We want to build our own floor-standing six-axis robot arm for a rental firm. They put arms into car-body and press shops for a few months at a time, for spot welding and moving parts, then truck them to the next customer. Plan on 3,000 a year. It has to carry 210 kg at the tool flange and reach 2,655 mm from the turning axis to the wrist centre, all the way round with no blind sector. The first three axes need a top speed of 80°/s, forearm roll and wrist tilt 100°/s, and the flange 160°/s. Roll and flange should turn ±300° and the tilt ±110°. Repeatability ±0.5 mm. Tools fit ISO 9409-1-125-6-M10.

These units get hard use. There's weld spatter and grinding dust, and sooner or later a renter runs the first axis into its end stop at full speed with full load. That may cost a few cheap parts, never the structure. The firm moves units with ordinary forklifts: tines 100 x 45 mm, up to 1,050 mm between centres, and no more than 1,500 kg for the arm. It bolts down with M20. A unit may stand unplugged for two months and must still know where its joints are. Their fitters must be able to change any motor on site with hand tools and find zero again.

The controller cabinet is a separate job: assume 200 V three-phase servo amplifiers. Bring two 10 mm air lines at 6 bar, 24 V at 2 A and six signals up to the elbow for the tool. The arm should cost us no more than €20,000 to build, without the cabinet. How you get there is up to you.

# The design

**What 210 kg does at full stretch**

The links are 312 mm from J1 out to J2, 1,075 to J3, then 225 up and 1,280 along to the wrist centre. With the upper arm 76° forward, the reach is 312 + 1,075 sin 76° + √(1,280² + 225²) = 2,655 mm. The flange lies 235 farther out.

The payload weighs 2,060 N. About J3 it makes 2,060 × 1.535 = 3.2 kN m, and the forearm and wrist bring that to an estimated 4.6. About J2 everything together comes to some 11.3 kN m. These two moments shape the robot.

**Holding the arm up at J2**

A drive alone would need a reducer 2.3 times the 4,900 N m size, and a motor of 11,300 / (231 × 0.8) = 61 N m. A counterweight giving 7.1 kN m at 0.7 m would weigh 1,030 kg, which breaks the 1,500 kg limit. So a spring balancer hangs behind the shoulder and pulls on a pin 225 mm from J2.

Two nested springs have rates of about 45 and 28 N/mm. At 76° forward they are compressed by 430 and 461 mm, so they pull about 32 kN. On a lever of 223 mm that gives 7.1 kN m. Over the whole range I estimate that up to 4,900 N m is left for the drive. That equals the reducer's rating, so there is no margin. A full stroke takes the springs from 360 to 790 MPa, and how many strokes they bear has still to be worked out with their maker.

The can swings on spherical plain bearings, so twist in the turret's cheeks doesn't bend its pins.

**Wrist motors at the elbow**

Three 11 kg motors at the wrist would add about 33 × 9.81 × 1.3 = 420 N m to J3 and take it past 4,900. They therefore sit on the back of the elbow housing and drive three concentric shafts, 60, 35 and 20 mm across. Three mitre pairs and a short spur train carry the motion through the wrist. No motor cable passes J4, J5 or J6, so roll and flange can turn ±360°. Flats on the wrist's neck let the hand fold back to ±125°.

The price is many gears. The J5 and J6 motors must also make up for the axes before them, which the controller does.

**A full turn at J1**

The harness has to rise through the axis, so the J1 motor stands off centre and drives a gear round a fixed pipe of 80 mm bore. The harness then hangs free for about a metre, up to a stand on the turret. Clamped at mid travel, it twists 180° each way.

A fixed stop would cost about 18° of the turn: a 52 mm dog and a 40 mm pin at 300 mm radius. Instead the dog pushes a steel slide along a channel in the base, and J1 stops 1° past ±180°. There a steel tube folds up. At about 100 kN over 63 mm it takes 6.3 kJ. The payload brings ½ × 210 × 4.8² = 2.4 kJ and the arm about 2 more.

**Torque and speed, axis by axis**

| Axis | Motor × ratio × 0.8 | Rated | Top speed |
|---|---|---|---|
| J1 | 30 × 186.7 | 4,480 N m | 95°/s |
| J2, J3 | 30 × 231 | 4,900 N m, reducer's limit | 90, 95°/s |
| J4, J5 | 12 × 150 | 1,400 N m, reducer's limit | 120°/s |
| J6 | 12 × 121.5 | 780 N m, reducer's limit | 190°/s |

J6 runs closest to the motors' 4,000 rpm, at 190 / 6 × 121.5 = 3,850. J5 holds the payload with 2,060 × 0.235 = 484 N m. The J2 brake sees 4,900 / 231 = 21 N m and holds 35.

Cycloidal reducers are bought for every joint. Their preloaded main bearings carry the joints, and their ratio hides errors in the gears before them. The J1 spur mesh has 0.2 mm of backlash. At the flange that is 0.2 / 137.5 / 37.34 × 2,890 = 0.11 mm.

The €20,000 aim settles the sizes: one motor for J1 to J3, one for J4 to J6, and the same gearing in the J2 and J3 reducers.

**Iron, gears and sheet**

Welded links would need long seams and stress relief before machining. At 3,000 a year, patterns and core boxes pay back, so the links are sand-cast in ductile iron. Cores form the hollows, and the main machined faces carry 3 mm of stock. The forearm is a tube 144 mm across with an 11 mm wall. At its root end it sees about 3.2 kN m on 142,000 mm³, or 23 MPa, so it is there for stiffness. The motor plate is cast aluminium, to save weight at the elbow.

Spur gears are hobbed from tempered 42CrMo4, and only their teeth are induction-hardened. Bores and splines stay cold and keep their size. This saves grinding the flanks, at the price of more noise and backlash. Mitre gears are bought ground in matched pairs and set with shims. The three long shafts and the sleeves are turned C45. Brackets and most covers are laser-cut sheet.

**Dirt, cables and air**

Lip seals close the turning joints, and O-rings the fixed ones round the grease. Each gear chamber has a grease inlet and an outlet. Outside the castings, motor wires run in sleeve or conduit. Two hoses and the tool cable share the sleeve along the upper arm, arch over the elbow in a loop 815 mm long, and end in outlets on the elbow housing.

Four D cells in the base keep the encoder counts. Six encoders at 1 mA drain 12 Ah in 2,000 hours, about 83 days.

**Lifting it**

Three steel pockets are screwed to the base, one in front and two behind, so the robot rests on three points. Each is 143 x 68 mm inside, and the screw heads leave 127 for the tine. The tines stand about 940 mm apart. The rear tine may pass as little as 10 mm from the panel's sockets, so the plugs and air hoses must come off first. The robot travels with J1 at 150°, J2 20° forward and J3 fully down.

**Building and repairing**

The stop slide, pipe and J1 reducer go on the base, then table, turret and J1 motor. The J2 reducer, upper arm and balancer follow. Forearm and wrist are built on benches and bolted on, and the harness and covers come last.

Every motor is bolted on from outside and brings its pinion or input gear with it. J1 to J4 have a reamed hole in both links, and a gauge across the two finds zero. For J5 and J6 only the hand has a hole of their own, so their gauges must reach to the hole in the wrist's collar and to the tool flange's dowel hole.

**Against the brief**

- Payload 210 kg: not shown yet, even with the load's centre at the flange face. J2 is estimated at all of its 4,900 N m and J3 at 4,600, so both must be worked out again from weighed castings and measured springs. If either comes out over, it needs a larger reducer or, at J2, stronger springs. A load centred farther out must be lighter, because J2 and J3 have almost nothing spare. The firm must be asked how far out its welding guns are centred.
- Reach 2,655 mm and full turn: met, with J1 at ±180°.
- Roll and flange ±360°, tilt ±125°: met.
- Top speeds: met by the ratios. Full-load cycles are to be tested.
- Repeatability ±0.5 mm: to be tested.
- Tool flange and M20 bolts: met. The flange has six M10 threads on 125 mm, the base eight 24 mm holes.
- Mass: met, at 1,240 kg specified. My estimate from the castings is nearer 1,320, still under 1,500.
- Forklift: met for the tines, with the plugs off. Stability in the travel pose is to be tested; I estimate that it tips at 17°.
- J1 crash: energy met on paper if the drive is cut in time, folding force to be tested. If a fault let it pull its full 11,200 N m, the drive would add 11.2 × 0.063 / 0.3 = 2.4 kJ, too much for the tubes, so the cabinet's specification has it cut within 0.05 s of contact. By then, at 1.66 rad/s, it has added 11.2 × 1.66 × 0.05 = 0.9 kJ, which makes 5.3 of the 6.3. The slide and tubes are cheap, but turret and table must come off to reach them. That the structure stays whole isn't shown: the folding force loads it with 100 × 0.3 = 30 kN m. Scaled from the turret's stress below, that could reach 115 × 30 / 11.2 = 308 MPa, about where ductile iron yields. Turret, arm and J2's bearings must be calculated for this, then strengthened, or the tubes made softer and longer.
- Two months unplugged: met by estimate with fresh cells, 83 days. The cells don't recharge, so they must be changed before each long storage.
- Motor change: missed for J2 and J3. Every motor can be reached and taken off with hand tools, but the arm must first be blocked both ways, because without a payload the balancer can lift it. Before release upper arm and forearm each need a steel locking strut, adjustable and with bolting points for any pose in which a motor may fail. The struts' lengths and loads over those poses, and the places for the bolting points, have still to be worked out, and the model has none of them. The tool must come off first, since J4 to J6 have no strut and it could swing down.
- Finding zero: met for J1 to J4. The longer gauges for J5 and J6 are to be tested.
- Dust and spatter: to be tested. Through open vent holes dust would reach the balancer's springs, so the can breathes through four sintered bronze filters, screwed flush into its front plate. The 40 mm rod moves 215 mm and so draws only 0.27 l through them.
- 200 V supply, air, 24 V and signals: met, with 200 V motors, and two 10 mm hoses and eight cores to the elbow.
- €20,000: not costed. Quotes for 3,000 a year are needed before release. Shared motors and gearing, the balancer, iron castings and unground spur gears serve it.

Two more places are tight, both by estimate and to be tested. The ball bearing at the left end of the tilt axis sees 13.6 kN at J4's peak, against a static rating of 16.3. At J1's full peak torque the turret's stress would swing by 115 MPa as J1 starts and stops, against a fatigue limit of 136. That is a margin of 1.18, where a casting that holds up a load wants about 1.5, and a crack could drop the arm. The swing follows the torque, so the cabinet's specification has the amplifier hold J1 to 8,800 of its 11,200 N m. That leaves 115 × 8.8 / 11.2 = 90 MPa and a margin of 1.5. The price is that J1 takes 27% longer to start and stop.

design.py (build123d, millimetres) builds the pieces and their assembly, and ends with product, the parts list, where each made piece names the folder of its shop programs. Its other words: bodies: what moves as one, the first standing still; joins: how the copies of a body hold; joints: a tree, each at 0 in the pose drawn; stops: copies that meet at the end of a range; loops: pins that close a linkage; couples: gears, screws, belts and cables; followers: pushed along until they touch; springs: their two ends; order: each copy with the way it comes from, and how far; show: about six seconds of the product at work; stands: false if it is held, hung or bolted down; mounted: what a wall, door or bench holds; pushed: stays until it is moved on; carries: the load of its use; yearly: how many are made in a year; spec: the ratings, loads, sizes and flows of such a product; drives: what moves each axis; tools: tool points with their payload; harnesses: wires and cables with their ends, holds and runs, cut to length. Part 1 of 5:

FILE: design.py
"""Six-axis floor robot for 210 kg, reach 2655 mm, with a spring balancer and a wrist driven from the elbow.

Each link is drawn in its own frame: the robot faces -x, its left side is -y.
"""
import functools
import itertools
import math
from typing import NamedTuple

from build123d import *


# ---------------------------------------------------------------- axes and pose
J2_OUT, J2_UP = 312, 670
UPPER_ARM, ELBOW_OFFSET, FOREARM, HAND = 1075, 225, 1280, 235
BASE_TURN = -76  # where the base's front points
LEAN, RISE = 22, 10  # upper arm back from upright, forearm above level
J1_RANGE, J2_FORWARD, J2_BACK, J3_DOWN, J3_UP, J4_RANGE, J5_RANGE, J6_RANGE = 180, 76, 60, 70, 160, 360, 125, 360
J2_AT, J3_AT, J4_AT = (-J2_OUT, J2_UP), (0, UPPER_ARM), (0, ELBOW_OFFSET)

STOCK = 3  # on machined faces of castings
DRAFT, RIB = 1.5, 16
PLAY = 0.04  # off a spigot or a pin that slides into its bore
WIDE_PLAY = 0.16  # off the spigots of the forearm and the balancer's front plate
PILOT_PLAY = 0.04  # H7/h6 at the reducers' ground pilots, whose seats are finished to a bore gauge; a motor's has half of it
TIGHT = 0.04  # on a pin or sleeve that is pressed in
RING_TIGHT = 0.006  # a bearing's k5 journal is so much over its size, and its K7 seat so much under
RING_FREE = 0.016  # the G6 seat of an outer ring that floats is so much over
CUP_TIGHT, RACE_PLAY = 0.02, 0.01  # off the N6 seat of a drawn cup, and off the shaft that needles run on
END_PLAY = 0.3  # of a long shaft between its two bearings
# Beside a round dowel or a pilot, the second pin is a diamond pin. Its two lands stand square to the line between the two fits,
# so that it clocks the piece and leaves their distance free
DIAMOND_PLAY, DIAMOND_LAND = 0.02, 1 / 8  # off its f6 head; a land's share of its diameter
EDGE_BREAK = 0.3  # on the open edges that a cut leaves on a casting
SHIM = 0.5  # picked from 0.3 to 0.7 when the gears are set
# Screws are class 12.9, set with medium thread-locking compound; joint faces are left bare and degreased.
# ISO 4762 and ISO 273: pitch, head, socket, clearance hole, counterbore
SCREWS = {4: (0.7, 7, 3, 4.5, 8), 5: (0.8, 8.5, 4, 5.5, 10), 6: (1, 10, 5, 6.6, 11), 8: (1.25, 13, 6, 9, 14),
          10: (1.5, 16, 8, 10.5, 17), 12: (1.75, 18, 10, 13, 20), 16: (2, 24, 14, 17.5, 26)}
KEYS = {6: (6, 20, 3.5, 2.8), 8: (7, 25, 4, 3.3)}  # DIN 6885 by width: height, length, depth in shaft and hub
CIRCLIPS = {15: (1, 14.3, 1.1, (2.2, 3.6)), 20: (1.2, 19, 1.3, (2.6, 4)), 35: (1.5, 33, 1.6, (3.9, 5.6)),
            60: (2, 57, 2.15, (5.8, 7.4))}  # DIN 471: thickness, groove, its width, ring and lug
SNAP_GROOVES, SNAP_THICK, SNAP_WIDE = {32: 33, 62: 63.2}, 1.5, 2.3  # flat snap rings SB, by bore
BEARINGS = {"6901": (12, 24, 6), "6902": (15, 28, 7), "6804": (20, 32, 7), "6004": (20, 42, 12), "6807": (35, 47, 7),
            "6010": (50, 80, 16), "6912": (60, 85, 13), "6822": (110, 140, 16), "22206": (30, 62, 25)}
NEEDLES = {"HK2012": (20, 26, 12), "HK2216": (22, 28, 16)}
SEALS = {20: (26, 4), 35: (45, 7), 60: (80, 8), 90: (110, 12)}  # lip seals by shaft: outside, width
SHIMS = {18: 25, 40: 50, 63: 80}  # DIN 988: bore, outside
# Splines are involute, centred on their flanks. They stay tough and to size: no hub is quenched, and no case or hardened skin reaches a shaft's teeth.
# Against the nominal size: the tips, which bearings pass over, the hub's bore, and the neck
SPLINE_TIP, SPLINE_BORE, SPLINE_NECK = -0.2, -2.5, -4
SPLINE_MODULE, SPLINE_PLAY, RUN_OUT = 0.8, 0.06, 8.5
CORD, GLAND_WIDE, GLAND_DEEP = 3, 4, 2.4  # O-rings and their face grooves: squeezed 20%, filled 74%


# ---------------------------------------------------------------- places and machined features
def point(axis, level, at=(0, 0)):
    """The point at this level along the axis; at gives the other two coordinates, in the order x, y, z."""
    u, v = at
    return Vector({"X": (level, u, v), "Y": (u, level, v), "Z": (u, v, level)}[axis])


def stand(axis, level, at=(0, 0), way=1, turn=0):
    """The place of a round piece whose own z points along (way 1) or against (-1) the axis."""
    return Plane(point(axis, level, at), x_dir=point(axis, 0, (1, 0)), z_dir=point(axis, way)).location * Rot(0, 0, turn)


def polar(radius, angle, centre=(0, 0)):
    return centre[0] + radius * math.cos(math.radians(angle)), centre[1] + radius * math.sin(math.radians(angle))


def ring(pcd, count, first=0, centre=(0, 0), each=(0,)):
    """Spots on a bolt circle: count groups, with a spot at each of these angles from a group's middle."""
    return [polar(pcd / 2, first + 360 * k / count + a, centre) for k in range(count) for a in each]


def grid(us, vs):
    return [(u, v) for u in us for v in vs]


class Seat(NamedTuple):
    """A round cut from mouth to floor. cored: open before the cut; island: left standing; fit: finished, with a lead-in."""
    name: str
    axis: str
    mouth: float
    floor: float
    d: float
    at: tuple = (0, 0)
    cored: float = 0
    fit: bool = False
    island: float = 0


class Undercut(Seat):
    """A groove in the wall of a seat."""


class Flat(NamedTuple):
    """A face or pocket milled from mouth to floor, within an outline drawn round circles (u, v, radius). cored: cast open, with stock."""
    name: str
    axis: str
    mouth: float
    floor: float
    circles: list
    cored: bool = False


class Track(NamedTuple):
    """An O-ring groove that isn't round: its middle runs round circles (u, v, radius)."""
    name: str
    axis: str
    mouth: float
    floor: float
    circles: list


class Holes(NamedTuple):
    """Holes from mouth to floor. kind: drill, flat (a counterbore), ream or tap; frame: for holes on a slant; tip: the drill's angle."""
    name: str
    axis: str
    mouth: float
    floor: float
    d: float
    spots: list
    kind: str = "drill"
    pitch: float = 0
    frame: Location = None
    tip: float = 140


class Bolts(NamedTuple):
    """A set of socket screws: their heads bear at head, and the tapped piece begins at joint."""
    size: int
    length: int
    axis: str
    head: float
    joint: float
    spots: list

    @property
    def way(self):
        return 1 if self.head > self.joint else -1

    def through(self, mouth=None, floor=None):
        mouth, floor = self.head if mouth is None else mouth, self.joint if floor is None else floor
        return Holes(f"M{self.size} clearance", self.axis, mouth, floor - math.copysign(0.5, mouth - floor), SCREWS[self.size][3], self.spots)

    def sunk(self, mouth):
        return Holes(f"M{self.size} head seats", self.axis, mouth, self.head, SCREWS[self.size][4], self.spots, "flat")

    def tapped(self, deep=None, frame=None):
        pitch = SCREWS[self.size][0]
        deep = deep or self.length - abs(self.head - self.joint) + 2 * pitch
        return Holes(f"M{self.size} threads", self.axis, self.joint, self.joint - self.way * deep, self.size, self.spots, "tap", pitch, frame)

    def places(self, frame):
        return [frame * stand(self.axis, self.head, spot, self.way) for spot in self.spots]


class Splined(NamedTuple):
    """A step of a shaft or of a bore that carries a spline."""
    d: float
    long: float


class Round(NamedTuple):
    """A turned piece along z from 0: steps (diameter, length), grooves outside and recesses inside (diameter, z, width), threads (d, pitch, from, to)."""
    outside: list
    inside: list = ()
    grooves: list = ()
    threads: list = ()
    edge: float = 0.5
    recesses: list = ()

    @property
    def length(self):
        return sum(length for _, length in self.outside)

    def splines(self, inside=False):
        """Nominal size, from and to of each."""
        sizes, less = (self.inside, SPLINE_BORE) if inside else (self.outside, SPLINE_TIP)
        ends = itertools.accumulate(length for _, length in sizes)
        return [(round(step.d - less), end - step.long, end) for step, end in zip(sizes, ends) if isinstance(step, Splined)]


class Gear(NamedTuple):
    """A spur gear along z from 0: nose steps, the teeth, then hub steps; key: the width of its keyway."""
    module: float
    teeth: int
    width: float
    inside: list
    key: int = 0
    hub: list = ()
    nose: list = ()
    recesses: list = ()

    @property
    def tip(self):
        return self.module * (self.teeth + 2)

    @property
    def blank(self):
        return Round([*self.nose, (self.tip, self.width), *self.hub], self.inside, recesses=self.recesses)

    @property
    def face(self):
        return sum(length for _, length in self.nose)

    @property
    def keyway(self):
        """Bore, width, from and to; a blind one begins at its recess."""
        return self.inside[-1][0], self.key, sum(z + wide for _, z, wide in self.recesses), self.blank.length


class Strip(NamedTuple):
    """Sheet bent across its width, inner radius one thickness: flat legs, the angles between them, holes (leg, along, across, d)."""
    thick: float
    wide: float
    legs: list
    angles: list
    holes: list


class Motor(NamedTuple):
    """A servomotor: its flange bears on z = 0, and its shaft points to -z."""
    name: str
    side: float
    flange: float
    long: float
    cap: float
    pilot: float
    pcd: float
    screw: int
    shaft: float
    reach: float
    key: int
    end_screw: int
    kg: float


class Reducer(NamedTuple):
    """A two-stage cycloidal reducer: the carrier's face lies on z = 0, and the spur stage at z = long."""
    name: str
    long: float
    body: float
    race: float  # the case's bore
    flange: tuple  # diameter, from z, to z
    bore: float
    sun: float
    cranks: float  # their circle
    ratio: float
    kg: tuple  # in all, case, input gear


def gland(axis, face, way, bore, at=(0, 0)):
    """The groove for an O-ring of this bore in a face that looks this way."""
    return Seat("O-ring groove", axis, face, face - way * GLAND_DEEP, bore + 2 * GLAND_WIDE, at, island=bore)


def sealed_seat(name, axis, mouth, floor, d, at=(0, 0), cored=0):
    """A fitting bore, with a recess at its mouth for an O-ring of the same size."""
    step = mouth + math.copysign(GLAND_DEEP, floor - mouth)
    return [Seat("O-ring recess", axis, mouth, step, d + 2 * GLAND_WIDE, at, cored), Seat(name, axis, step, floor, d, at, cored, True)]


def bare_port(place, deep):
    """A grease port M10x1 in a cast face, for a fitting that seals in its thread."""
    return [Holes("grease port", "Z", 1, -12, 10, [(0, 0)], "tap", 1, place), Holes("grease passage", "Z", 1, -deep, 7, [(0, 0)], frame=place)]


def port(axis, face, way, deep, at, proud=STOCK):
    """A grease port M10x1 on a spot face, with its passage."""
    return [Holes("grease port spot face", axis, face + way * proud, face, 20, [at], "flat"),
            Holes("grease port", axis, face, face - way * 14, 10, [at], "tap", 1),
            Holes("grease passage", axis, face, face - way * deep, 6, [at])]


def tooling(axis, mouth, floor, spots, *sunk, sink=18):
    """Holes by which a casting is screwed to the machine; at the faces named in sunk, the screws' heads lie below the cut."""
    return [*[Holes("tooling sinks", axis, face, face + math.copysign(9, mouth + floor - 2 * face), sink, spots, tip=118) for face in sunk],
            Holes("tooling holes", axis, mouth, floor + math.copysign(1, floor - mouth), 8, spots)]


def clip_groove(shaft, z):
    """The groove for a circlip that lies from z upward."""
    thick, groove, wide, _ = CIRCLIPS[shaft]
    return groove, z - (wide - thick) / 2, wide


def snap_groove(bore, z):
    return SNAP_GROOVES[bore], z, SNAP_THICK + 0.1


def journal(bearing):
    return BEARINGS[bearing][0] + RING_TIGHT


def tight_seat(bearing):
    return NEEDLES[bearing][1] - CUP_TIGHT if bearing in NEEDLES else BEARINGS[bearing][1] - RING_TIGHT


def free_seat(bearing):
    return BEARINGS[bearing][1] + RING_FREE


def width(bearing):
    return (BEARINGS | NEEDLES)[bearing][2]


def spline_end(size, long):
    """The steps from a shaft's end to its shoulder: the spline, and the neck that the hob runs out in."""
    return [Splined(size + SPLINE_TIP, long - RUN_OUT), (size + SPLINE_NECK, RUN_OUT)]


def spline_teeth(size):
    """Their number, and their profile shift."""
    teeth, rest = divmod(round((size + SPLINE_TIP) / SPLINE_MODULE, 3) - 2, 1)
    return int(teeth), round(rest / 2, 3)


def spline_hub(size, long):
    return Splined(size + SPLINE_BORE, long)


def zero_hole(place, deep=10):
    """One of a joint's two reamed holes, which the mastering gauge fits only with the axis at zero"""
    return Holes("mastering hole", "Z", 1, -deep, 6, [(0, 0)], "ream", frame=place)


def hat(thick, wide, inner, high, foot, across=(0,)):
    """A strap over a room inner x high, with M6 holes in both feet."""
    wall = high - 3 * thick
    return Strip(thick, wide, [foot, wall, inner - 2 * thick, wall, foot], [90, -90, -90, 90],
                 [(leg, along, y, SCREWS[6][3]) for leg, along in ((0, HAT_EDGE), (4, foot - HAT_EDGE)) for y in across])


def hat_half(strip):
    return strip.legs[0] + 3 * strip.thick + strip.legs[2] / 2


def meshing(driver, turn, follower, toward):
    """How far the follower is turned to mesh; it lies at the angle toward from the driver."""
    return toward + 180 + 180 / follower.teeth - (turn - toward) * driver.teeth / follower.teeth


# ---------------------------------------------------------------- motors and reducers
MAIN_MOTOR = Motor("AC servomotor 5.5 kW 30 N m 4000 rpm 200 V with 35 N m spring brake and absolute encoder, oil seal, IP65, flange 174", 174, 18, 196, 112, 114.3, 200, 12, 28, 36, 8, 8, 25)
WRIST_MOTOR = Motor("AC servomotor 2.5 kW 12 N m 4000 rpm 200 V with 15 N m spring brake and absolute encoder, oil seal, IP65, flange 130", 130, 14, 160, 76, 110, 145, 8, 19, 30, 6, 6, 11)
MOTOR_CAP, MOTOR_PILOT, MOTOR_SHOULDER = 42, 4, 6
RV1 = Reducer("hollow cycloidal reducer 4900 N m, ratio 37.34 (RV-500C class)", 120, 430, 400, (520, 72, 102), 138, 144, 244, 37.34, (112, 29, 3.5))
RV2 = Reducer("cycloidal reducer 4900 N m, ratio 231 (RV-500N class)", 132, 280, 264, (328, 66, 96), 40, 32, 150, 231, (55, 10, 0.4))
RV3 = RV2._replace(name=RV2.name + ", with sunk case screws", flange=(322, 47, 82), kg=(55, 10, 0.7))
RV4 = Reducer("hollow cycloidal reducer 1400 N m, ratio 75", 92, 190, 178, (232, 5, 70), 40, 48, 104, 75, (22, 8.5, 0.4))
RV5 = Reducer("cycloidal reducer 1400 N m, ratio 75, through-bolted", 80, 168, 158, (208, 30, 44), 36, 26, 84, 75, (12, 2.4, 0.8))
RV6 = Reducer("cycloidal reducer 780 N m, ratio 81", 69, 164, 154, (210, 3, 54), 30, 28, 84, 81, (14, 6, 0.3))
RING_PINS = 40
# shares of a reducer's length: bearing, disc, disc, bearing, end of the case, spur gears
RV_BEARINGS, RV_BEARING, RV_DISCS, RV_DISC, RV_CASE, RV_SPURS = (0.27, 0.66), 0.11, (0.39, 0.53), 0.12, 0.85, (0.865, 0.975)
RV_GAP = 0.5  # between the carrier's rim and the case, closed by the reducer's lip seal
# The spur gears are finish-hobbed in tempered steel, and a coil hardens only their teeth: web and hub stay cold, and keep their size and roundness.
BACKLASH, MITRE_BACKLASH = 0.04, 0.01  # off each tooth, in modules
# ground mitre gears, sold in matched pairs (module, teeth, face, spline, hub, and from the apex its seat for washer or nut and its end);
BIG_MITRE, SMALL_MITRE = (2.5, 28, 10, 38, 56, 44, 61), (2.5, 20, 10, 18, 28, 16.5, 37)
(NUT_SEAT, BIG_HEEL), (MITRE_TOE, SMALL_HEEL) = BIG_MITRE[5:], SMALL_MITRE[5:]


def motor_bolts(motor, length, axis, face, *centres):
    return Bolts(motor.screw, length, axis, face + motor.flange, face, [s for c in centres for s in ring(motor.pcd, 4, 45, c)])


def motor_seat(motor, axis, face, at, cored):
    return Seat("motor pilot", axis, face, face - MOTOR_PILOT - 1, motor.pilot, at, cored, True)


# ---------------------------------------------------------------- base (its front is +x) and J1
BASE_HALF, FOOT, BASE_DRUM, BASE_SHOULDER, DECK, DECK_UNDER, BASE_WALL = 305, 38, 252, 176, 200, 160, 20
BOX_REAR, BOX_HALF, BOX_TOP, GUSSET_X = -432, 222, 212, -205
ANCHORS = grid((-240, -170, 150, 215), (-270, 270))  # for M20 floor bolts
FLOOR_DOWELS = grid((-280, 118), [286])
POCKET_WIDE, POCKET_HIGH, POCKET_LONG, POCKET_WALL, POCKET_UP = 175, 100, 60, 16, 82
POCKET_REAR, POCKET_SIDE = -445, 268
# The faces that carry the forklift pockets. The rear tine passes through two, so that the robot stands on three points; it is carried
# with J1 at 150, J2 20 forward and J3 fully down
POCKETS = [(BASE_HALF, POCKET_SIDE), (POCKET_REAR, -POCKET_SIDE), (POCKET_REAR, POCKET_SIDE)]
POCKET_BOLTS = [Bolts(16, 40, "X", x + math.copysign(POCKET_WALL, x), x, grid([y], (POCKET_UP - 20, POCKET_UP + 20))) for x, y in POCKETS]
PANEL, PANEL_HALF, PANEL_Z = 6, 210, (14, 208)
PANEL_BOLTS = Bolts(6, 16, "X", BOX_REAR - PANEL, BOX_REAR, grid((-200, 0, 200), (23, 199)))
SOCKETS, SOCKET_HOLE, SOCKET_SCREWS = [(-110, 111), (-30, 111)], (36, 113), grid((-16, 16), (-65, 65))  # heavy-duty inserts, size 24B
SOCKET_BOLTS = Bolts(4, 10, "X", BOX_REAR - PANEL - 4, BOX_REAR - PANEL, [(y + a, z + b) for y, z in SOCKETS for a, b in SOCKET_SCREWS])
BATTERY_AT, BATTERY_SIDE, BATTERY_DEEP = (120, 111), 76, 66
BATTERY_BOLTS = Bolts(4, 12, "X", BOX_REAR - PANEL - 6, BOX_REAR - PANEL, ring(122, 4, 45, BATTERY_AT))
PANEL_EARTH, BASE_EARTH = Bolts(6, 8, "X", BOX_REAR + 1, BOX_REAR, [(-165, 60)]), Bolts(6, 8, "X", -257, -256, [(-160, 70)])
TONGUE, AIR_INLETS, UNION_THREAD = (-215, -40), [(35, 80), (35, 140)], (20, 1)
PIPE_PILOT = (86, 6)  # in a seat that is bored with the carrier's, so that the pipe runs true in its lip seal
PIPE = Round([(PIPE_PILOT[0] - PLAY, PIPE_PILOT[1]), (130, 8), (90, 183)], [(80, 191 + PIPE_PILOT[1])], edge=1)
PIPE_BOLTS = Bolts(6, 20, "Z", DECK + 8, DECK, ring(112, 4, 45))
J1_CARRIER_BOLTS = Bolts(16, 110, "Z", DECK + 85, DECK, ring(290, 3, 60, each=(-22.5, -7.5, 7.5, 22.5)))
TABLE_LOW, TABLE_SEAT, TABLE_LEDGE, TABLE_TOP, TABLE_R, TABLE_FLARE, TABLE_BORE = 268, DECK + RV1.flange[2], 320, 345, 276, 284, 408
TABLE_POCKETS = [90 * k + a for k in range(4) for a in (-22.5, -7.5, 7.5, 22.5)]
J1_CASE_BOLTS = Bolts(16, 40, "Z", 318, TABLE_SEAT, [polar(242, a) for a in TABLE_POCKETS])
J1_GEAR = Gear(2.5, 110, 24, [(166, 6), (118, 10), (166, 8)])
J1_PINION = Gear(2.5, 22, 28, [(38, 12), (MAIN_MOTOR.shaft, 50)], MAIN_MOTOR.key, [(46, 34)])
J1_GEAR_Z = 326
J1_GEAR_BOLTS = Bolts(8, 20, "Z", J1_GEAR_Z + 16, J1_GEAR_Z + 6, ring(140, 6))
J1_WASHER = (9, 36, 6)  # spans the pinion's bore
J1_MOTOR_AT = (0, J1_GEAR.module * (J1_GEAR.teeth + J1_PINION.teeth) / 2)
# J1's grease goes in above the gears, and leaves under the reducer through carrier and deck
DRAIN_R, DRAIN_ANGLE, DRAIN_Z = 160, 120, 170
J1_DRAIN = Rot(0, 0, DRAIN_ANGLE) * stand("X", BASE_DRUM - 0.5, (0, DRAIN_Z))
# J1's stop: a dog on the table pushes a steel slide to either end of a channel in the base, 1 degree past the range. There a tube in the
# slide's end folds up: 100 kN over 63 mm take 6.3 kJ, and 210 kg at full reach and speed bring 4.4. Slide and tubes are then renewed
DOG_R, DOG_HALF, ZERO_R = 330, 26, 294
STOP_X, STOP_PAD, STOP_TRAVEL, CRUSH = -300, 216, 51, 63
SLIDE_WIDE, SLIDE_LONG, SLIDE_HIGH, SLIDE_PLAY = 60, 112, 54, 0.4
HORN_D, HORN_HIGH, HORN_FOOT, HORN_WEB = 40, 142, 84, 104  # the pin; the length and the top of the webs that back it
TUBE_D, TUBE_BORE, TUBE_FREE, TUBE_SUNK = 38, 33, 90, 10
CRUSH_TUBE = Round([(TUBE_D + 1.5 * TIGHT, TUBE_SUNK + TUBE_FREE)], [(TUBE_BORE, TUBE_SUNK + TUBE_FREE)])
CHANNEL_FLOOR, CHANNEL_HALF, CHANNEL_WALL = STOP_PAD - SLIDE_HIGH - SLIDE_PLAY, SLIDE_LONG / 2 + TUBE_FREE + STOP_TRAVEL, 32
STOP_COVER_THICK = 15
STOP_BOLTS = Bolts(16, 40, "Z", STOP_PAD + STOP_COVER_THICK, STOP_PAD, grid((STOP_X - 46, STOP_X + 46), (-135, -45, 45, 135)))

# ---------------------------------------------------------------- turret and J2
FLOOR_TOP, J1_PAD, GEAR_ROOF, SEAL_TOP = 383, 392, 356, 386
TURRET_BOLTS = Bolts(16, 60, "Z", FLOOR_TOP - 2, TABLE_TOP, ring(500, 4, -135, each=(-9, 0, 9))[::-1])
DOWEL_ANGLE = 49.5
DOWELS, DOWEL, DOWEL_SUNK = ring(500, 2, DOWEL_ANGLE), (12, 40), 15  # they guide the turret before it meets the pipe's seal and the centre gear's bearing
UPRIGHT_FACE, UPRIGHT_BACK, UPRIGHT_R, J2_PAD = -115, -68, 218, -42
# The gussets behind the upright run up onto the J2 motor's pad, and out into the floor: the middle, toe and toe radius of each
UPRIGHT_GUSSETS, GUSSET_THICK = [(-360, 28, 25), (-296, 86, 50), (-232, 56, 25)], 36
J2_PAD_LOW = J2_UP - MAIN_MOTOR.side / 2 - 7  # the pad is faced down to here
J2_CARRIER = UPRIGHT_FACE - RV2.flange[2]
J2_CASE_BOLTS = Bolts(12, 50, "Y", J2_CARRIER + RV2.flange[1], UPRIGHT_FACE, ring(306, 16, 11.25, J2_AT))
J1_MOTOR_BOLTS = motor_bolts(MAIN_MOTOR, 35, "Z", J1_PAD, J1_MOTOR_AT)
J2_MOTOR_BOLTS = motor_bolts(MAIN_MOTOR, 35, "Y", J2_PAD, J2_AT)
BALANCER_Y, TRUNNION = -190, (332, 655)
CHEEK_IN, CHEEK_OUT, CHEEK_BOSS = 150, 178, 186  # from the balancer's middle
CHEEK_FEET, RING_THREADS = (-80, 192), (150, 215)  # tapped pads at the outer cheek's foot, and the angles of two threads in the J2 ring
CHEEK_PADS, CHEEK_LUG = [(62, 160, 498, 552), (200, 232, 494, 584), (200, 232, 424, 484), (-44, -18, 434, 498)], (320, 548)
UPRIGHT_RIBS = [((-488, 486), (-275, 376)), ((-262, 446), (-250, 376))]  # from the buffer's bracket and from the J2 ring, down to the floor
SLING_HOLE, SLING_AT = 60, (-178, 448)
BASE_SLING = (-240, (126, 104))  # the boss for a sling hole in the base's drum
BASE_BOSS = (-256, (58, 136))  # tapped for a user's equipment

# ---------------------------------------------------------------- upper arm (z from J2 to J3) and J3
SHOULDER_R, ELBOW_R = 182, 163
ARM_OUTER, ARM_PARTING, ARM_INNER, ARM_NECK, ARM_WALL, ARM_EDGE = -283, -222, -122, -207, 14, 18
ARM_CREASE, ARM_HEEL = 400, -245  # the outer face slopes in from the crease to the heel
J2_RECESS, J3_GROOVE = 290, (216, 272)
J2_CARRIER_BOLTS = Bolts(16, 50, "Y", -236, J2_CARRIER, ring(238, 3, 60, each=[40 * (k - 3.5) / 3 for k in range(8)]))
J3_CARRIER = -250
J3_CARRIER_BOLTS = Bolts(10, 45, "Y", -273, J3_CARRIER, ring(242, 3, 30, J3_AT, each=[11 * (k - 4.5) for k in range(10)]))
CRANK, EAR_R, EAR_IN, EAR_OUT = 225, 50, 26, 66  # the balancer's pin behind J2; ears from the balancer's middle
CABLE_X, WINDOW, WINDOW_WIDE = -28, (332, 815), 84
LOW_CLAMP, HIGH_CLAMP = (-271, 295), (-281, 868)  # pad's y, and z
COVER_Z, COVER_PAD = 522, -281
HAT_EDGE, SLEEVE = 9, 42  # screw from a strap's end; the cable sleeve as a saddle squeezes it
SADDLE = hat(3, 46, SLEEVE, SLEEVE, 20)
ARM_COVER = hat(2, 240, 124, 22, 18, (-104, 104))
SADDLE_SPAN, COVER_SPAN = hat_half(SADDLE) - HAT_EDGE, hat_half(ARM_COVER) - HAT_EDGE
CLAMP_BOLTS = [Bolts(6, 12, "Y", y - SADDLE.thick, y, grid((CABLE_X - SADDLE_SPAN, CABLE_X + SADDLE_SPAN), [z])) for y, z in (LOW_CLAMP, HIGH_CLAMP)]
COVER_BOLTS = Bolts(6, 12, "Y", COVER_PAD - ARM_COVER.thick, COVER_PAD, grid((CABLE_X - COVER_SPAN, CABLE_X + COVER_SPAN), (COVER_Z - 104, COVER_Z + 104)))
TURRET_CLAMP = (-102, 476)
# A stand on the turret's arch holds the harness so high that a metre of it hangs on J1's axis and takes the twist
ARCH_FACE, STAND_THICK, STAND_X, STAND_Z = BALANCER_Y + CHEEK_OUT, 3, (-190, 52), (700, 1125)
STAND_HOLD, STAND_FALL = 1100, -138
STAND_CLAMPS = [(0, STAND_HOLD), (STAND_FALL, STAND_HOLD), (STAND_FALL, 735)]
STAND_BOLTS = Bolts(8, 16, "Y", ARCH_FACE + STAND_THICK, ARCH_FACE, grid((-70, 30), (718, 764)))
STAND_SADDLE_BOLTS, ARCH_BOLTS = [Bolts(6, 16, "Y", ARCH_FACE + STAND_THICK + SADDLE.thick, ARCH_FACE, [(x + s * SADDLE_SPAN, z) for x, z in clamps for s in (-1, 1)])
                                  for clamps in (STAND_CLAMPS[:2], STAND_CLAMPS[2:])]
CABLE_STAND = Strip(STAND_THICK, STAND_Z[1] - STAND_Z[0], [20, STAND_X[1] - STAND_X[0], 20], [90, 90],
                    [(1, x - STAND_X[0], sum(STAND_Z) / 2 - z, SCREWS[bolts.size][3]) for bolts in (STAND_BOLTS, STAND_SADDLE_BOLTS, ARCH_BOLTS) for x, z in bolts.spots])
J2_ZERO = 200  # the mastering holes above J2
GUARD = 3
GUARD_BOLTS = Bolts(6, 45, "Y", BALANCER_Y - CHEEK_OUT - GUARD, BALANCER_Y - CHEEK_IN, grid([TURRET_CLAMP[0]], (TURRET_CLAMP[1] - SADDLE_SPAN, TURRET_CLAMP[1] + SADDLE_SPAN)))
BUFFER_D, BUFFER_HIGH, BUFFER_STUD = 44, 20, 16
LUG_SLOPE, LUG_TOUCH = 15, (-209, 166)  # the face of the arm's stop lug, which meets the buffer 1 degree past J2's range
J2_BUFFER = Pos(-J2_OUT, -90, J2_UP) * Rot(0, -J2_FORWARD - 1, 0) * Pos(LUG_TOUCH[0], 0, LUG_TOUCH[1]) * Rot(0, LUG_SLOPE, 0) * Pos(0, 0, -BUFFER_HIGH)
REAR_TOUCH = (-10, 255)  # the face of the lug for J2's rear stop
J2_REAR_BUFFER = Pos(-J2_OUT, -88, J2_UP) * Rot(0, J2_BACK + 1, 0) * stand("X", REAR_TOUCH[0] + BUFFER_HIGH, (0, REAR_TOUCH[1]), -1, -90)
# J3's stops: two lugs on the elbow's hub meet the buffers of a block on the arm, 1 degree past the range
STOP_ANGLE, STOP_R, STOP_Y, STOP_HALF = -65, 194, -146, 24
J3_BUFFERS = [Pos(0, STOP_Y, UPPER_ARM) * Rot(0, -STOP_ANGLE, 0) * stand("Z", s * STOP_HALF, (STOP_R, 0), s) for s in (-1, 1)]
ARM_BUMPER = stand("Y", -141, (-144, 820))

# ---------------------------------------------------------------- balancer (x from the trunnions to the rear)
CAN_R, CAN_WALL, CAN_FRONT, CAN_REAR, CAN_FLANGE, CAN_CORNER, CAN_BORE, CAN_BLEND = 140, 11, -305, 328, 36, 72, 252, 40
CAN_HEAD = (-CAN_R - 2, CAN_R + 2, -CAN_R - 8, CAN_R + 8, CAN_CORNER)
PLATE_FRONT, PLATE_REAR, SPRING_SEAT = -340, -300, -315
SPRING_PILOT, SPRING_STEP, SPRING_ROOM = 140, (188, 6), 244  # inside the inner spring, inside the outer one and round it
CAN_BOLTS = Bolts(12, 45, "X", PLATE_FRONT + 12, CAN_FRONT, ring(298, 4, 45, each=(-9, 9)))
ROD_D, ROD_F7, CHROME = 40, 0.04, 0.02  # the rod is ground so that it is f7 with its chrome on
BUSH, WIPER, GUIDE_LONG = (ROD_D + PLAY, 44.05, 40), (ROD_D - 0.2, 50, 7), 300  # ISO 3547 bush: its bore as pressed in, its outside before
BUSH_SEAT = (BUSH[1] - TIGHT, BUSH[2] + 1)  # 44 H7
GUIDE = Round([(100, 8), (60 - PLAY, GUIDE_LONG - 8)], [WIPER[1:], BUSH_SEAT, (42, GUIDE_LONG - WIPER[2] - 2 * BUSH_SEAT[1]), BUSH_SEAT], edge=1)
GUIDE_BOLTS = Bolts(6, 20, "X", PLATE_FRONT - 8, PLATE_FRONT, ring(82, 4, 45))
LID_D, LID = 130, 3
LID_BOLTS = Bolts(6, 12, "X", CAN_REAR + LID, CAN_REAR, ring(112, 4, 45))
# The can hangs in two sealed spherical plain bearings, which follow the cheeks as these twist. The nipples grease the pins in their bores
SWIVEL_BORE, SWIVEL_BALL, SWIVEL_D, SWIVEL_INNER, SWIVEL_OUTER = 30, 40.7, 47, 22, 18  # ISO 12240-1 GE 30: three diameters, and the rings' widths
TRUNNION_FACE, TRUNNION_PAD = 147, 126  # outside and inside the can
SWIVEL_AT = TRUNNION_FACE - SWIVEL_OUTER / 2
TRUNNION_PIN = Round([(95, 10), (45 - PLAY / 2, CHEEK_BOSS - SWIVEL_AT - SWIVEL_INNER / 2 - END_PLAY), (SWIVEL_BORE - RACE_PLAY, SWIVEL_INNER)], edge=1)
TRUNNION_BOLTS = [Bolts(6, 16, "Y", BALANCER_Y + s * (CHEEK_BOSS + 4), BALANCER_Y + s * CHEEK_BOSS, ring(72, 4, 45, TRUNNION)) for s in (-1, 1)]
EYE_BEARING = BEARINGS["22206"][2] / 2
ROD_PIN = Round([(90, 14), (38 - PLAY, EAR_OUT - EYE_BEARING), (30 - RACE_PLAY, 62)], edge=1)  # it slides through the eye's bearing, which lies between its shoulder and the spacer
ROD_PIN_BOLTS = Bolts(6, 20, "Y", BALANCER_Y - EAR_OUT - 8, BALANCER_Y - EAR_OUT, ring(66, 4, 45, (CRANK, 0)))
PIN_SPACER = Round([(38, EAR_IN - EYE_BEARING - 1)], [(30.1, EAR_IN - EYE_BEARING - 1)])
EYE_R, EYE_HALF, EYE_NECK = 41, 20, 69
EYE_LOCK = (EYE_NECK - 14, 0)  # a set screw on the rod's stud
ROD_STUD, ROD_LONG, ROD_SEAT = 28, 620, 17  # in the eye, between its shoulders, and in the spring plate
ROD_REAR = ROD_STUD + ROD_LONG + ROD_SEAT
ROD = Round([(20, ROD_STUD), (ROD_D - ROD_F7 - 2 * CHROME, ROD_LONG), (30, ROD_SEAT + 31)], grooves=[(17.5, ROD_STUD - 4, 4), (26.5, ROD_REAR - 2, 5)],
            threads=[(20, 1.5, 0, ROD_STUD - 4), (30, 2, ROD_REAR + 31, ROD_REAR + 3)], edge=1.2)
SPRING_PLATE = Round([(SPRING_PILOT, 10), SPRING_STEP, (SPRING_ROOM, ROD_SEAT)], [(42, 16), (30.1, ROD_SEAT)], edge=1)
# Wire, diameter, coils, free length: 17 kN with the arm upright and 33 kN at full stroke, 360 to 790 MPa
# One of each hand. They bear this as a spring works sells them: hot-coiled from ground Cr-Si bar, shot-peened and preset.
SPRINGS = {"Outer": (26, 242, 10, 800), "Inner": (20, 182, 13.5, 825)}
PIN_AT = polar(CRANK, -LEAN, J2_AT)
PIN_OUT = math.dist(PIN_AT, TRUNNION)
CAN_TILT = math.degrees(math.atan2(TRUNNION[1] - PIN_AT[1], TRUNNION[0] - PIN_AT[0]))
SPRING_END = EYE_NECK + ROD_LONG - PIN_OUT
SPRING_LONG = {"Outer": SPRING_END - SPRING_SEAT, "Inner": SPRING_END - SPRING_SEAT - SPRING_STEP[1]}

# ---------------------------------------------------------------- elbow housing and forearm (x from J3)
HUB_FACE, HUB_BACK, J3_PAD = J3_CARRIER + RV3.flange[2], -99, -40
J3_CASE_BOLTS = Bolts(10, 40, "Y", HUB_FACE - 24, HUB_FACE, ring(302, 24, 7.5))
J3_MOTOR_BOLTS = motor_bolts(MAIN_MOTOR, 35, "Y", J3_PAD, (0, 0))
ELBOW_FRONT, GEARBOX_FLOOR, GEARBOX_REAR, MOTOR_FACE = -243, -212, -142, -120
ELBOX_HALF, ELBOX_Z, ELBOX_REAR = 115, (-80, 105), -147  # the junction box under the forearm
ELBOX_LID, ELBOX_SIDE = 2, 133
WAY_X, LINTEL = (-232, -180), 40  # the harness's ways into the box; before them a lintel carries the forearm's flange on the box's sides
WEB_X, WEB_SIDE = (-178, GEARBOX_REAR - 2), -130  # the web that ties the shoulder to the gearbox
# the box's floor and the hollow of the barrel to the J3 motor follow the outside, with walls of about 20
ELBOX_FLOOR = [(-230, -40, 6), (-230, -66, 6), (-164, -90, 8), (-164, -40, 6)]
BARREL_HOLLOW, BARREL_ROOF = [(-146, -96, 14), (-70, -104, 60), (79, -80, 14), (79, 67, 14), (-146, 67, 14)], -56
AIR_OUTLETS, TOOL_SOCKET = [(-216, -32), (-184, -32)], (-200, -2)  # for the tool's air and signals
ELBOX_BOLTS = Bolts(5, 12, "X", ELBOW_FRONT - ELBOX_LID, ELBOW_FRONT, grid((-103, 103), (-45, 50)))
SHAFT_D, GEAR_BOSS = {"J4": 60, "J5": 35, "J6": 20}, 2
WRIST_GEARS = {axis: Gear(2, teeth, 16, [spline_hub(SHAFT_D[axis], 16 + GEAR_BOSS)], nose=[(boss, GEAR_BOSS)])
               for axis, teeth, boss in (("J4", 60, 67), ("J5", 60, 39), ("J6", 42, 26))}
GEAR_X = {"J4": -208, "J5": -184.5, "J6": -160}  # their front faces
MOTOR_ANGLE = {"J4": 43, "J5": 137, "J6": 270}
PINION_BORE, PINION_WEB, CHIP_ROOM = 27, 6, 4
PINION_TIP = GEARBOX_FLOOR - width("6804")  # the long pinions of J4 and J5 run in a bearing in the gearbox's floor
GEARBOX_PORT, GEARBOX_BOSS, J3_PORT = (-184, 0), ELBOW_OFFSET + 128, polar(120, -20)
CROWN, SHOULDER_PAD, SHOULDER_THREADS = ELBOW_OFFSET + 140, -149, [(-152, 162), (-122, 162)]  # tapped pads over the forearm's flange and on the shoulder


def wrist_pinion(axis, teeth):
    face, end = GEAR_X[axis] - 1, MOTOR_FACE - MOTOR_SHOULDER
    nose = [(journal("6804"), width("6804")), (24, face - GEARBOX_FLOOR)] * (axis != "J6")
    solid = end - (PINION_TIP if nose else face) - PINION_BORE
    return Gear(2, teeth, 18, [(0, solid), (WRIST_MOTOR.shaft, PINION_BORE)], WRIST_MOTOR.key, [(34, end - face - 18)], nose, [(26, solid, CHIP_ROOM)])


PINIONS = {"J4": wrist_pinion("J4", 30), "J5": wrist_pinion("J5", 30), "J6": wrist_pinion("J6", 28)}
MOTOR_AT = {a: polar(g.module * (g.teeth + PINIONS[a].teeth) / 2, MOTOR_ANGLE[a], J4_AT) for a, g in WRIST_GEARS.items()}
WRIST_MOTOR_BOLTS = motor_bolts(WRIST_MOTOR, 25, "X", MOTOR_FACE, *MOTOR_AT.values())
MOTOR_PLATE_BOLTS = Bolts(8, 25, "X", MOTOR_FACE - 14, GEARBOX_REAR, [(0, ELBOW_OFFSET + 100), *[(s * y, ELBOW_OFFSET + z) for s in (-1, 1) for y, z in ((112, 80), (81, -11), (38, -91))]])
PLATE_DOWELS, SMALL_DOWEL, SMALL_SUNK = [(s * 96, ELBOW_OFFSET + 26) for s in (-1, 1)], (8, 20), 12
# the plate's O-ring runs outside the screws that lie under a motor, and inside the others
PLATE_TRACK = Track("O-ring groove", "X", GEARBOX_REAR, GEARBOX_REAR + GLAND_DEEP,
                    [(*MOTOR_AT["J6"], 52), (87, ELBOW_OFFSET - 12, -14), (*MOTOR_AT["J4"], 57.5), (0, ELBOW_OFFSET + 100, -16),
                     (*MOTOR_AT["J5"], 57.5), (-87, ELBOW_OFFSET - 12, -14)])
GEARBOX_DRAIN = Pos(0, *J4_AT) * Rot(-30, 0, 0) * stand("Y", 93.5, (GEARBOX_REAR - 13, 0))
ROOT_R, ROOT_FLANGE, ROOT_PILOT, TUBE_R, TUBE_WALL = 130, 22, 150, 72, 11
J4_CARRIER = -1008
J4_SPURS, SPUR_ROOM = J4_CARRIER + RV4.long + 1, 164  # the floor and the bore of the room for the reducer's spur gears; 15 of wall stay round its corner
FOREARM_END, NOSE_R, NOSE_FLANGE = J4_CARRIER + RV4.flange[2], 119, 30
ROOT_BOLTS = Bolts(10, 40, "X", ELBOW_FRONT - ROOT_FLANGE + 1, ELBOW_FRONT, ring(228, 12, 15, J4_AT))
J4_CASE_BOLTS = Bolts(10, 50, "X", FOREARM_END + NOSE_FLANGE - 1, FOREARM_END, ring(212, 12, 15, J4_AT))
FOREARM_LUGS = (-405, -582, -760)  # tapped pads for a user's hoses
NOSE_BEARING, ROOT_BEARING = -884, GEAR_X["J4"] - GEAR_BOSS - width("6912")  # the front faces of the J4 shaft's bearings
NOSE_SEAL, ROOT_SEAL = -861, -233  # the backs of the seals beside them, which keep the forearm dry
J4_INLET, J4_DRAIN = [Pos(0, *J4_AT) * Rot(angle, 0, 0) * stand("Y", NOSE_R, (FOREARM_END + 16, 0)) for angle in (30, -30)]
# The three shafts run forward from the gearbox (rear end, front end), splined at both ends.
# Each tube carries the next shaft in a bearing and a lip seal at either end
SHAFT_ENDS = {"J4": (-186.5, -911), "J5": (-163.5, -1042), "J6": (-135, -1068)}
SHAFT_PLUGS = {"J4": 20, "J5": 34, "J6": 24}  # from the front end to the shoulder; J5's spline enters the wrist 10 before J6's
INNER_BEARING = SHAFT_ENDS["J4"][1] - END_PLAY
SHAFT_CLIPS = {a: [GEAR_X[a] + gear.width] for a, gear in WRIST_GEARS.items()}
SHAFT_CLIPS["J4"].append(NOSE_BEARING - CIRCLIPS[60][0])
SHAFT_CLIPS["J5"].append(INNER_BEARING - CIRCLIPS[35][0])
TUBE_ENDS = {"J4": [(tight_seat("6807"), width("6807")), (SEALS[35][0], 9)], "J5": [(tight_seat("HK2012"), 18)]}
TUBE_BORES = {"J4": 42, "J5": 23}


def drive_shaft(axis):
    (rear, front), d = SHAFT_ENDS[axis], SHAFT_D[axis]
    shoulder = GEAR_X[axis] - GEAR_BOSS
    head = spline_end(d, SHAFT_PLUGS[axis]) + [(d - PLAY, RV4.long)] * (axis == "J5")
    tip = [(journal("6901"), width("6901"))] * (axis == "J6")
    middle = (d - RACE_PLAY if tip else d + RING_TIGHT, shoulder - front - Round(head).length)
    ends = TUBE_ENDS.get(axis, [])
    inside = ends and [*ends, (TUBE_BORES[axis], rear - front - 2 * Round(ends).length), *ends[::-1]]
    return Round([*head, middle, *spline_end(d, rear - shoulder - Round(tip).length)[::-1], *tip], inside, [clip_groove(d, x - front) for x in SHAFT_CLIPS[axis]])


SHAFTS = {axis: drive_shaft(axis) for axis in SHAFT_D}

# ---------------------------------------------------------------- wrist (from its centre; the flange is toward -x)
WRIST_REAR, COLLAR_R, COLLAR_FRONT, WRIST_HALF, NECK_FLAT = FOREARM + J4_CARRIER, 103, 232, 62, 54
J4_CARRIER_BOLTS = Bolts(10, 55, "X", COLLAR_FRONT, WRIST_REAR, ring(158, 12, 15))
J5_CARRIER_BOLTS = Bolts(12, 70, "Y", WRIST_HALF + 54, WRIST_HALF, ring(118, 3, 60, each=(-20, 0, 20)))
BEVEL_ROOM, NECK_BORE = 86, 76
WRIST_LEFT, LEFT_ARM = -65.5, -68  # the faces at the open side of J5
FORK_SEAL = (*BEARINGS["6912"][:2], 8)  # DIN 3760
FORK_BEARING = WRIST_LEFT + FORK_SEAL[2]
FORK_FLOOR = FORK_BEARING + width("6912")
CROSS_BOSS, CROSS_BOSS_FACE = 50, -51  # holds the cross shaft's inner bearing inside the fork's
FORK_HALF, FORK_R, FORK_FACE = 66, 105, WRIST_HALF + RV5.flange[1]
J5_COVER_Y = (WRIST_HALF + RV5.flange[2], 152)
J5_TIP = (10.04, 14, 8)  # the needle bearing at the tip of the input gear
J5_DOME, J5_PORTS = J5_COVER_Y[1] + 5, [(-40, 0), (40, 0)]  # grease inlet and outlet
J5_CASE_BOLTS = Bolts(8, 65, "Y", J5_COVER_Y[1] - 10, FORK_FACE, ring(189, 12, 15))
SIDE_FLOOR, SIDE_FACE, SIDE_COVER, SIDE_HALF = -78, -101, 6, 65
J6_CARRIER = -217
TILT_FRONT, TILT_R = J6_CARRIER + RV6.flange[2], 110
SIDE_OUTLINE = [(TILT_FRONT + 5, 5 - SIDE_HALF, 5), (18, 22 - SIDE_HALF, 22), (28, -12, 32), (28, 12, 32), (18, SIDE_HALF - 22, 22), (TILT_FRONT + 5, SIDE_HALF - 5, 5)]
COVER_SEAM, COVER_PLUG = -62, (-122, 0)
SIDE_BOLTS = Bolts(6, 16, "Y", SIDE_FACE - SIDE_COVER, SIDE_FACE, grid([2], (-47, 47)) + grid((COVER_SEAM, -134), (-54, 54)))
J6_CASE_BOLTS = Bolts(8, 55, "X", TILT_FRONT - 42, TILT_FRONT, [polar(94, s * (15 + 28 * k)) for s in (-1, 1) for k in range(6)])
FLANGE_PILOT = (80, 6)  # in the J6 carrier
TOOL_FLANGE = Round([(160, 7), (180, 11), (FLANGE_PILOT[0] - PLAY / 2, FLANGE_PILOT[1])], [(80, 8), (0, 10 + FLANGE_PILOT[1])], edge=1)  # ISO 9409-1-125-6-M10
TOOL_PCD = 125
J6_CARRIER_BOLTS = Bolts(8, 20, "X", 9 - HAND, J6_CARRIER, ring(TOOL_PCD, 12, 15))
FLANGE_DOWEL = (0, -TOOL_PCD / 2)  # clocks the flange on the carrier
SHAFT_TIP, SMALL_BACK, BIG_BACK = MITRE_TOE + 0.5, SMALL_HEEL + SHIM, BIG_HEEL + SHIM  # from the apex: the shafts' ends, and what the shims lie on
BIG_LAND, SMALL_LAND = (40 - PLAY, 1.5), (SMALL_MITRE[3] - PLAY, 3)  # each centres a shim, and the back of the gear's hub
SMALL_NOSE = [*spline_end(SMALL_MITRE[3], SMALL_BACK - SMALL_LAND[1] - SHAFT_TIP), SMALL_LAND]
END_WASHER = (6.6, 22, 3)
END_BOLT = Bolts(6, 16, "Z", MITRE_TOE - END_WASHER[2] - SHAFT_TIP, 0, [(0, 0)])
OUTER_BEARING = 2 - SIDE_FLOOR - width("6004")
SPACER_LONG = OUTER_BEARING - SMALL_BACK - width("6004")
# each transfer gear is one piece with its shaft
TRANSFER_GEAR = Gear(2, 24, 16, (), nose=[*SMALL_NOSE[:2], (SMALL_LAND[0], SMALL_LAND[1] + 0.5), (journal("6004"), SPACER_LONG + 2 * width("6004") - 0.5), (26, 1)])
IDLER_SEAT = (tight_seat("6902") - RING_TIGHT, width("6902"))  # M7, since these outer rings turn
IDLER = Gear(2, 32, 16, [IDLER_SEAT, (25, 2), IDLER_SEAT])
TRANSFER_Y, GEAR_STEP = -SHAFT_TIP - TRANSFER_GEAR.face, IDLER.module * (TRANSFER_GEAR.teeth + IDLER.teeth) / 2
IDLER_AT, SIDE_AT = (-GEAR_STEP, 0), (-2 * GEAR_STEP, 0)
GEAR_POCKET = [(*SIDE_AT, 37), (0, 0, 34)]
COVER_TRACK = Track("O-ring groove", "Y", SIDE_FACE, SIDE_FACE + GLAND_DEEP, [(x, z, radius + GLAND_WIDE) for x, z, radius in GEAR_POCKET])
WRIST_INLET, WRIST_DRAIN = stand("Y", FORK_FACE - 2, (-124, 0)), stand("Y", 60.5, (160, 0))
SIDE_DRAIN = stand("Z", -SIDE_HALF, (SIDE_AT[0], SIDE_FLOOR - 10), -1)  # under the transfer gears
J6_OUTLET = port("X", RV6.flange[0] / 2, 1, (RV6.flange[0] - RV6.race) / 2 + 1, (0, RV6.long / 2))[1:]  # in the reducer's case
# the quill carries J5's mitre gear, and in it runs the stub shaft with J6's
NUT_THREAD, NUT_HIGH = (34, 1), 6
RING_NUT = Round([(44, NUT_HIGH)], [(NUT_THREAD[0], NUT_HIGH)], threads=[(*NUT_THREAD, NUT_HIGH, 0)], edge=0.3)
QUILL_NOSE, QUILL_END, QUILL_SOCKET, STUB_BEARING, STUB_SHOULDER = NUT_SEAT - NUT_HIGH, WRIST_REAR - SHIM, 236, 176, 186
QUILL_PLAY = 0.05  # its end play, set by the shim behind the rear bearing
MITRE_NOSE = Round([(NUT_THREAD[0], NUT_HIGH + 1), *spline_end(BIG_MITRE[3], BIG_BACK - BIG_LAND[1] - NUT_SEAT - 1), BIG_LAND], grooves=[(32.4, NUT_HIGH - 1, 2)],
                   threads=[(*NUT_THREAD, 0, NUT_HIGH - 1)])
QUILL_JOURNAL, NEEDLE_SEAT = (journal("6010"), width("6010")), (tight_seat("HK2216"), width("HK2216") + 1)

QUILL = MITRE_NOSE._replace(
    outside=[*MITRE_NOSE.outside, QUILL_JOURNAL, (56, QUILL_END - BIG_BACK - 2 * width("6010")), QUILL_JOURNAL],
    inside=[NEEDLE_SEAT, (25, STUB_BEARING - 2 - QUILL_NOSE - NEEDLE_SEAT[1]), (29, 2), (free_seat("6804"), QUILL_SOCKET - STUB_BEARING),
            spline_hub(SHAFT_D["J5"], QUILL_END - QUILL_SOCKET)],
    recesses=[snap_groove(32, STUB_BEARING + width("6804") - QUILL_NOSE), (37, QUILL_SOCKET - CHIP_ROOM - QUILL_NOSE, CHIP_ROOM)])
STUB = Round([*SMALL_NOSE, (NEEDLES["HK2216"][0] - RACE_PLAY, STUB_BEARING - SMALL_BACK),
              (journal("6804"), STUB_SHOULDER - STUB_BEARING), *spline_end(20, SHAFT_PLUGS["J6"])[::-1]], edge=0.3)
COUPLING_LONG = FOREARM + SHAFT_ENDS["J6"][1] + SHAFT_PLUGS["J6"] - STUB_SHOULDER - 1  # it floats between the two shafts' shoulders
COUPLING = Round([(28, COUPLING_LONG)], [spline_hub(20, COUPLING_LONG)], edge=0.8)
BEARING_SPACER = Round([(26, SPACER_LONG)], [(20.1, SPACER_LONG)])
SLEEVE_D, SLEEVE_TIGHT, SLEEVE_CLOSES = 62, 0.06, 0.032  # H7/t6; the sleeve's bore closes so much when it is pressed in
# The reducer's two main bearings locate J5. The fork's bearing shares the tilting moment with them, and floats on the sleeve's g5 journal,
# so that no force passes its balls when the sleeve is pressed into the arm
TRUNNION_SLEEVE = Round([(66, 2), (SLEEVE_D + SLEEVE_TIGHT, 12), (BEARINGS["6912"][0] - RACE_PLAY, 21.5)],
                        [(free_seat("6004") + SLEEVE_CLOSES, 12.5), (37, 16), (CROSS_BOSS + 2, 7)])
CARTRIDGE_D, CARTRIDGE_SEAT = 56, (free_seat("6004"), width("6004") + 0.02)
CARTRIDGE = Round([(72, 4), (CARTRIDGE_D - PLAY / 2, SPACER_LONG + 2 * width("6004") - 4)], [CARTRIDGE_SEAT, (37, SPACER_LONG - 0.04), CARTRIDGE_SEAT])
CARTRIDGE_BOLTS = Bolts(4, 10, "Y", SIDE_FLOOR - 2, SIDE_FLOOR + 2, ring(65, 4, 45, SIDE_AT))
IDLER_PIN = Round([(BEARINGS["6902"][0] - RACE_PLAY, 19), (19, 1), (26, 2), (20 + TIGHT, 10)], grooves=[clip_groove(15, 2)])

# ---------------------------------------------------------------- cable brackets
ELBOW_CLAMP = Pos(-186, -135, 322) * Rot(0, -18, 0)  # the heel of the bracket that takes the sleeve over the elbow
ROOF_MIDDLE = 55
ELBOW_BRACKET = Strip(4, 84, [42, 110], [90], [(0, 14, y, SCREWS[8][3]) for y in (-3, 21)] + [(1, ROOF_MIDDLE + s * SADDLE_SPAN, 0, SCREWS[6][3]) for s in (-1, 1)])
BRACKET_PLACE = ELBOW_CLAMP * Plane((0, 0, -50), x_dir=(0, 0, 1), z_dir=(0, -1, 0)).location
BRACKET_BOLTS = Bolts(8, 16, "Z", ELBOW_BRACKET.thick, 0, [(a, y) for leg, a, y, _ in ELBOW_BRACKET.holes if leg == 0])
ELBOW_SADDLE_BOLTS = Bolts(6, 16, "Z", ELBOW_BRACKET.thick + SADDLE.thick, 0, [(a, y) for leg, a, y, _ in ELBOW_BRACKET.holes if leg == 1])
RAIL = Strip(4, 32, [44, 176], [90], [(0, 9, y, SCREWS[6][3]) for y in (-8, 8)])  # carries the harness past the wrist motors
RAIL_PLACE = stand("X", ELBOX_REAR, (96, 66), turn=90)
RAIL_BOLTS = Bolts(6, 12, "Z", RAIL.thick, 0, [(a, y) for _, a, y, _ in RAIL.holes])
BRIDGE = hat(2, 20, 44, 18, 18)
BRIDGES = [((-190, 62), 160), ((-15, -190), 90)]  # where they stand, and which way
BRIDGE_PLACES = [stand("Z", FLOOR_TOP, spot, turn=turn) for spot, turn in BRIDGES]
BRIDGE_BOLTS = Bolts(6, 12, "Z", FLOOR_TOP + BRIDGE.thick, FLOOR_TOP, [s for spot, turn in BRIDGES for s in ring(2 * (hat_half(BRIDGE) - HAT_EDGE), 2, turn, spot)])

# ---------------------------------------------------------------- the links' frames
BASE = Rot(0, 0, BASE_TURN)
TURRET = Location()
ARM = Pos(-J2_OUT, 0, J2_UP) * Rot(0, LEAN, 0)
ELBOW = ARM * Pos(0, 0, UPPER_ARM) * Rot(0, RISE - LEAN, 0)
WRIST = ELBOW * Pos(-FOREARM, 0, ELBOW_OFFSET)
CAN = Pos(TRUNNION[0], BALANCER_Y, TRUNNION[1]) * Rot(0, -CAN_TILT, 0)


# ---------------------------------------------------------------- modelling helpers
def outline(*corners):
    """A face through corners (u, v) or (u, v, radius)."""
    with BuildSketch() as face:
        with BuildLine():
            Polyline([c[:2] for c in corners], close=True)
        make_face()
        for u, v, radius in (c for c in corners if len(c) == 3):
            fillet(face.vertices().sort_by_distance((u, v, 0))[0], radius)
    return face.sketch
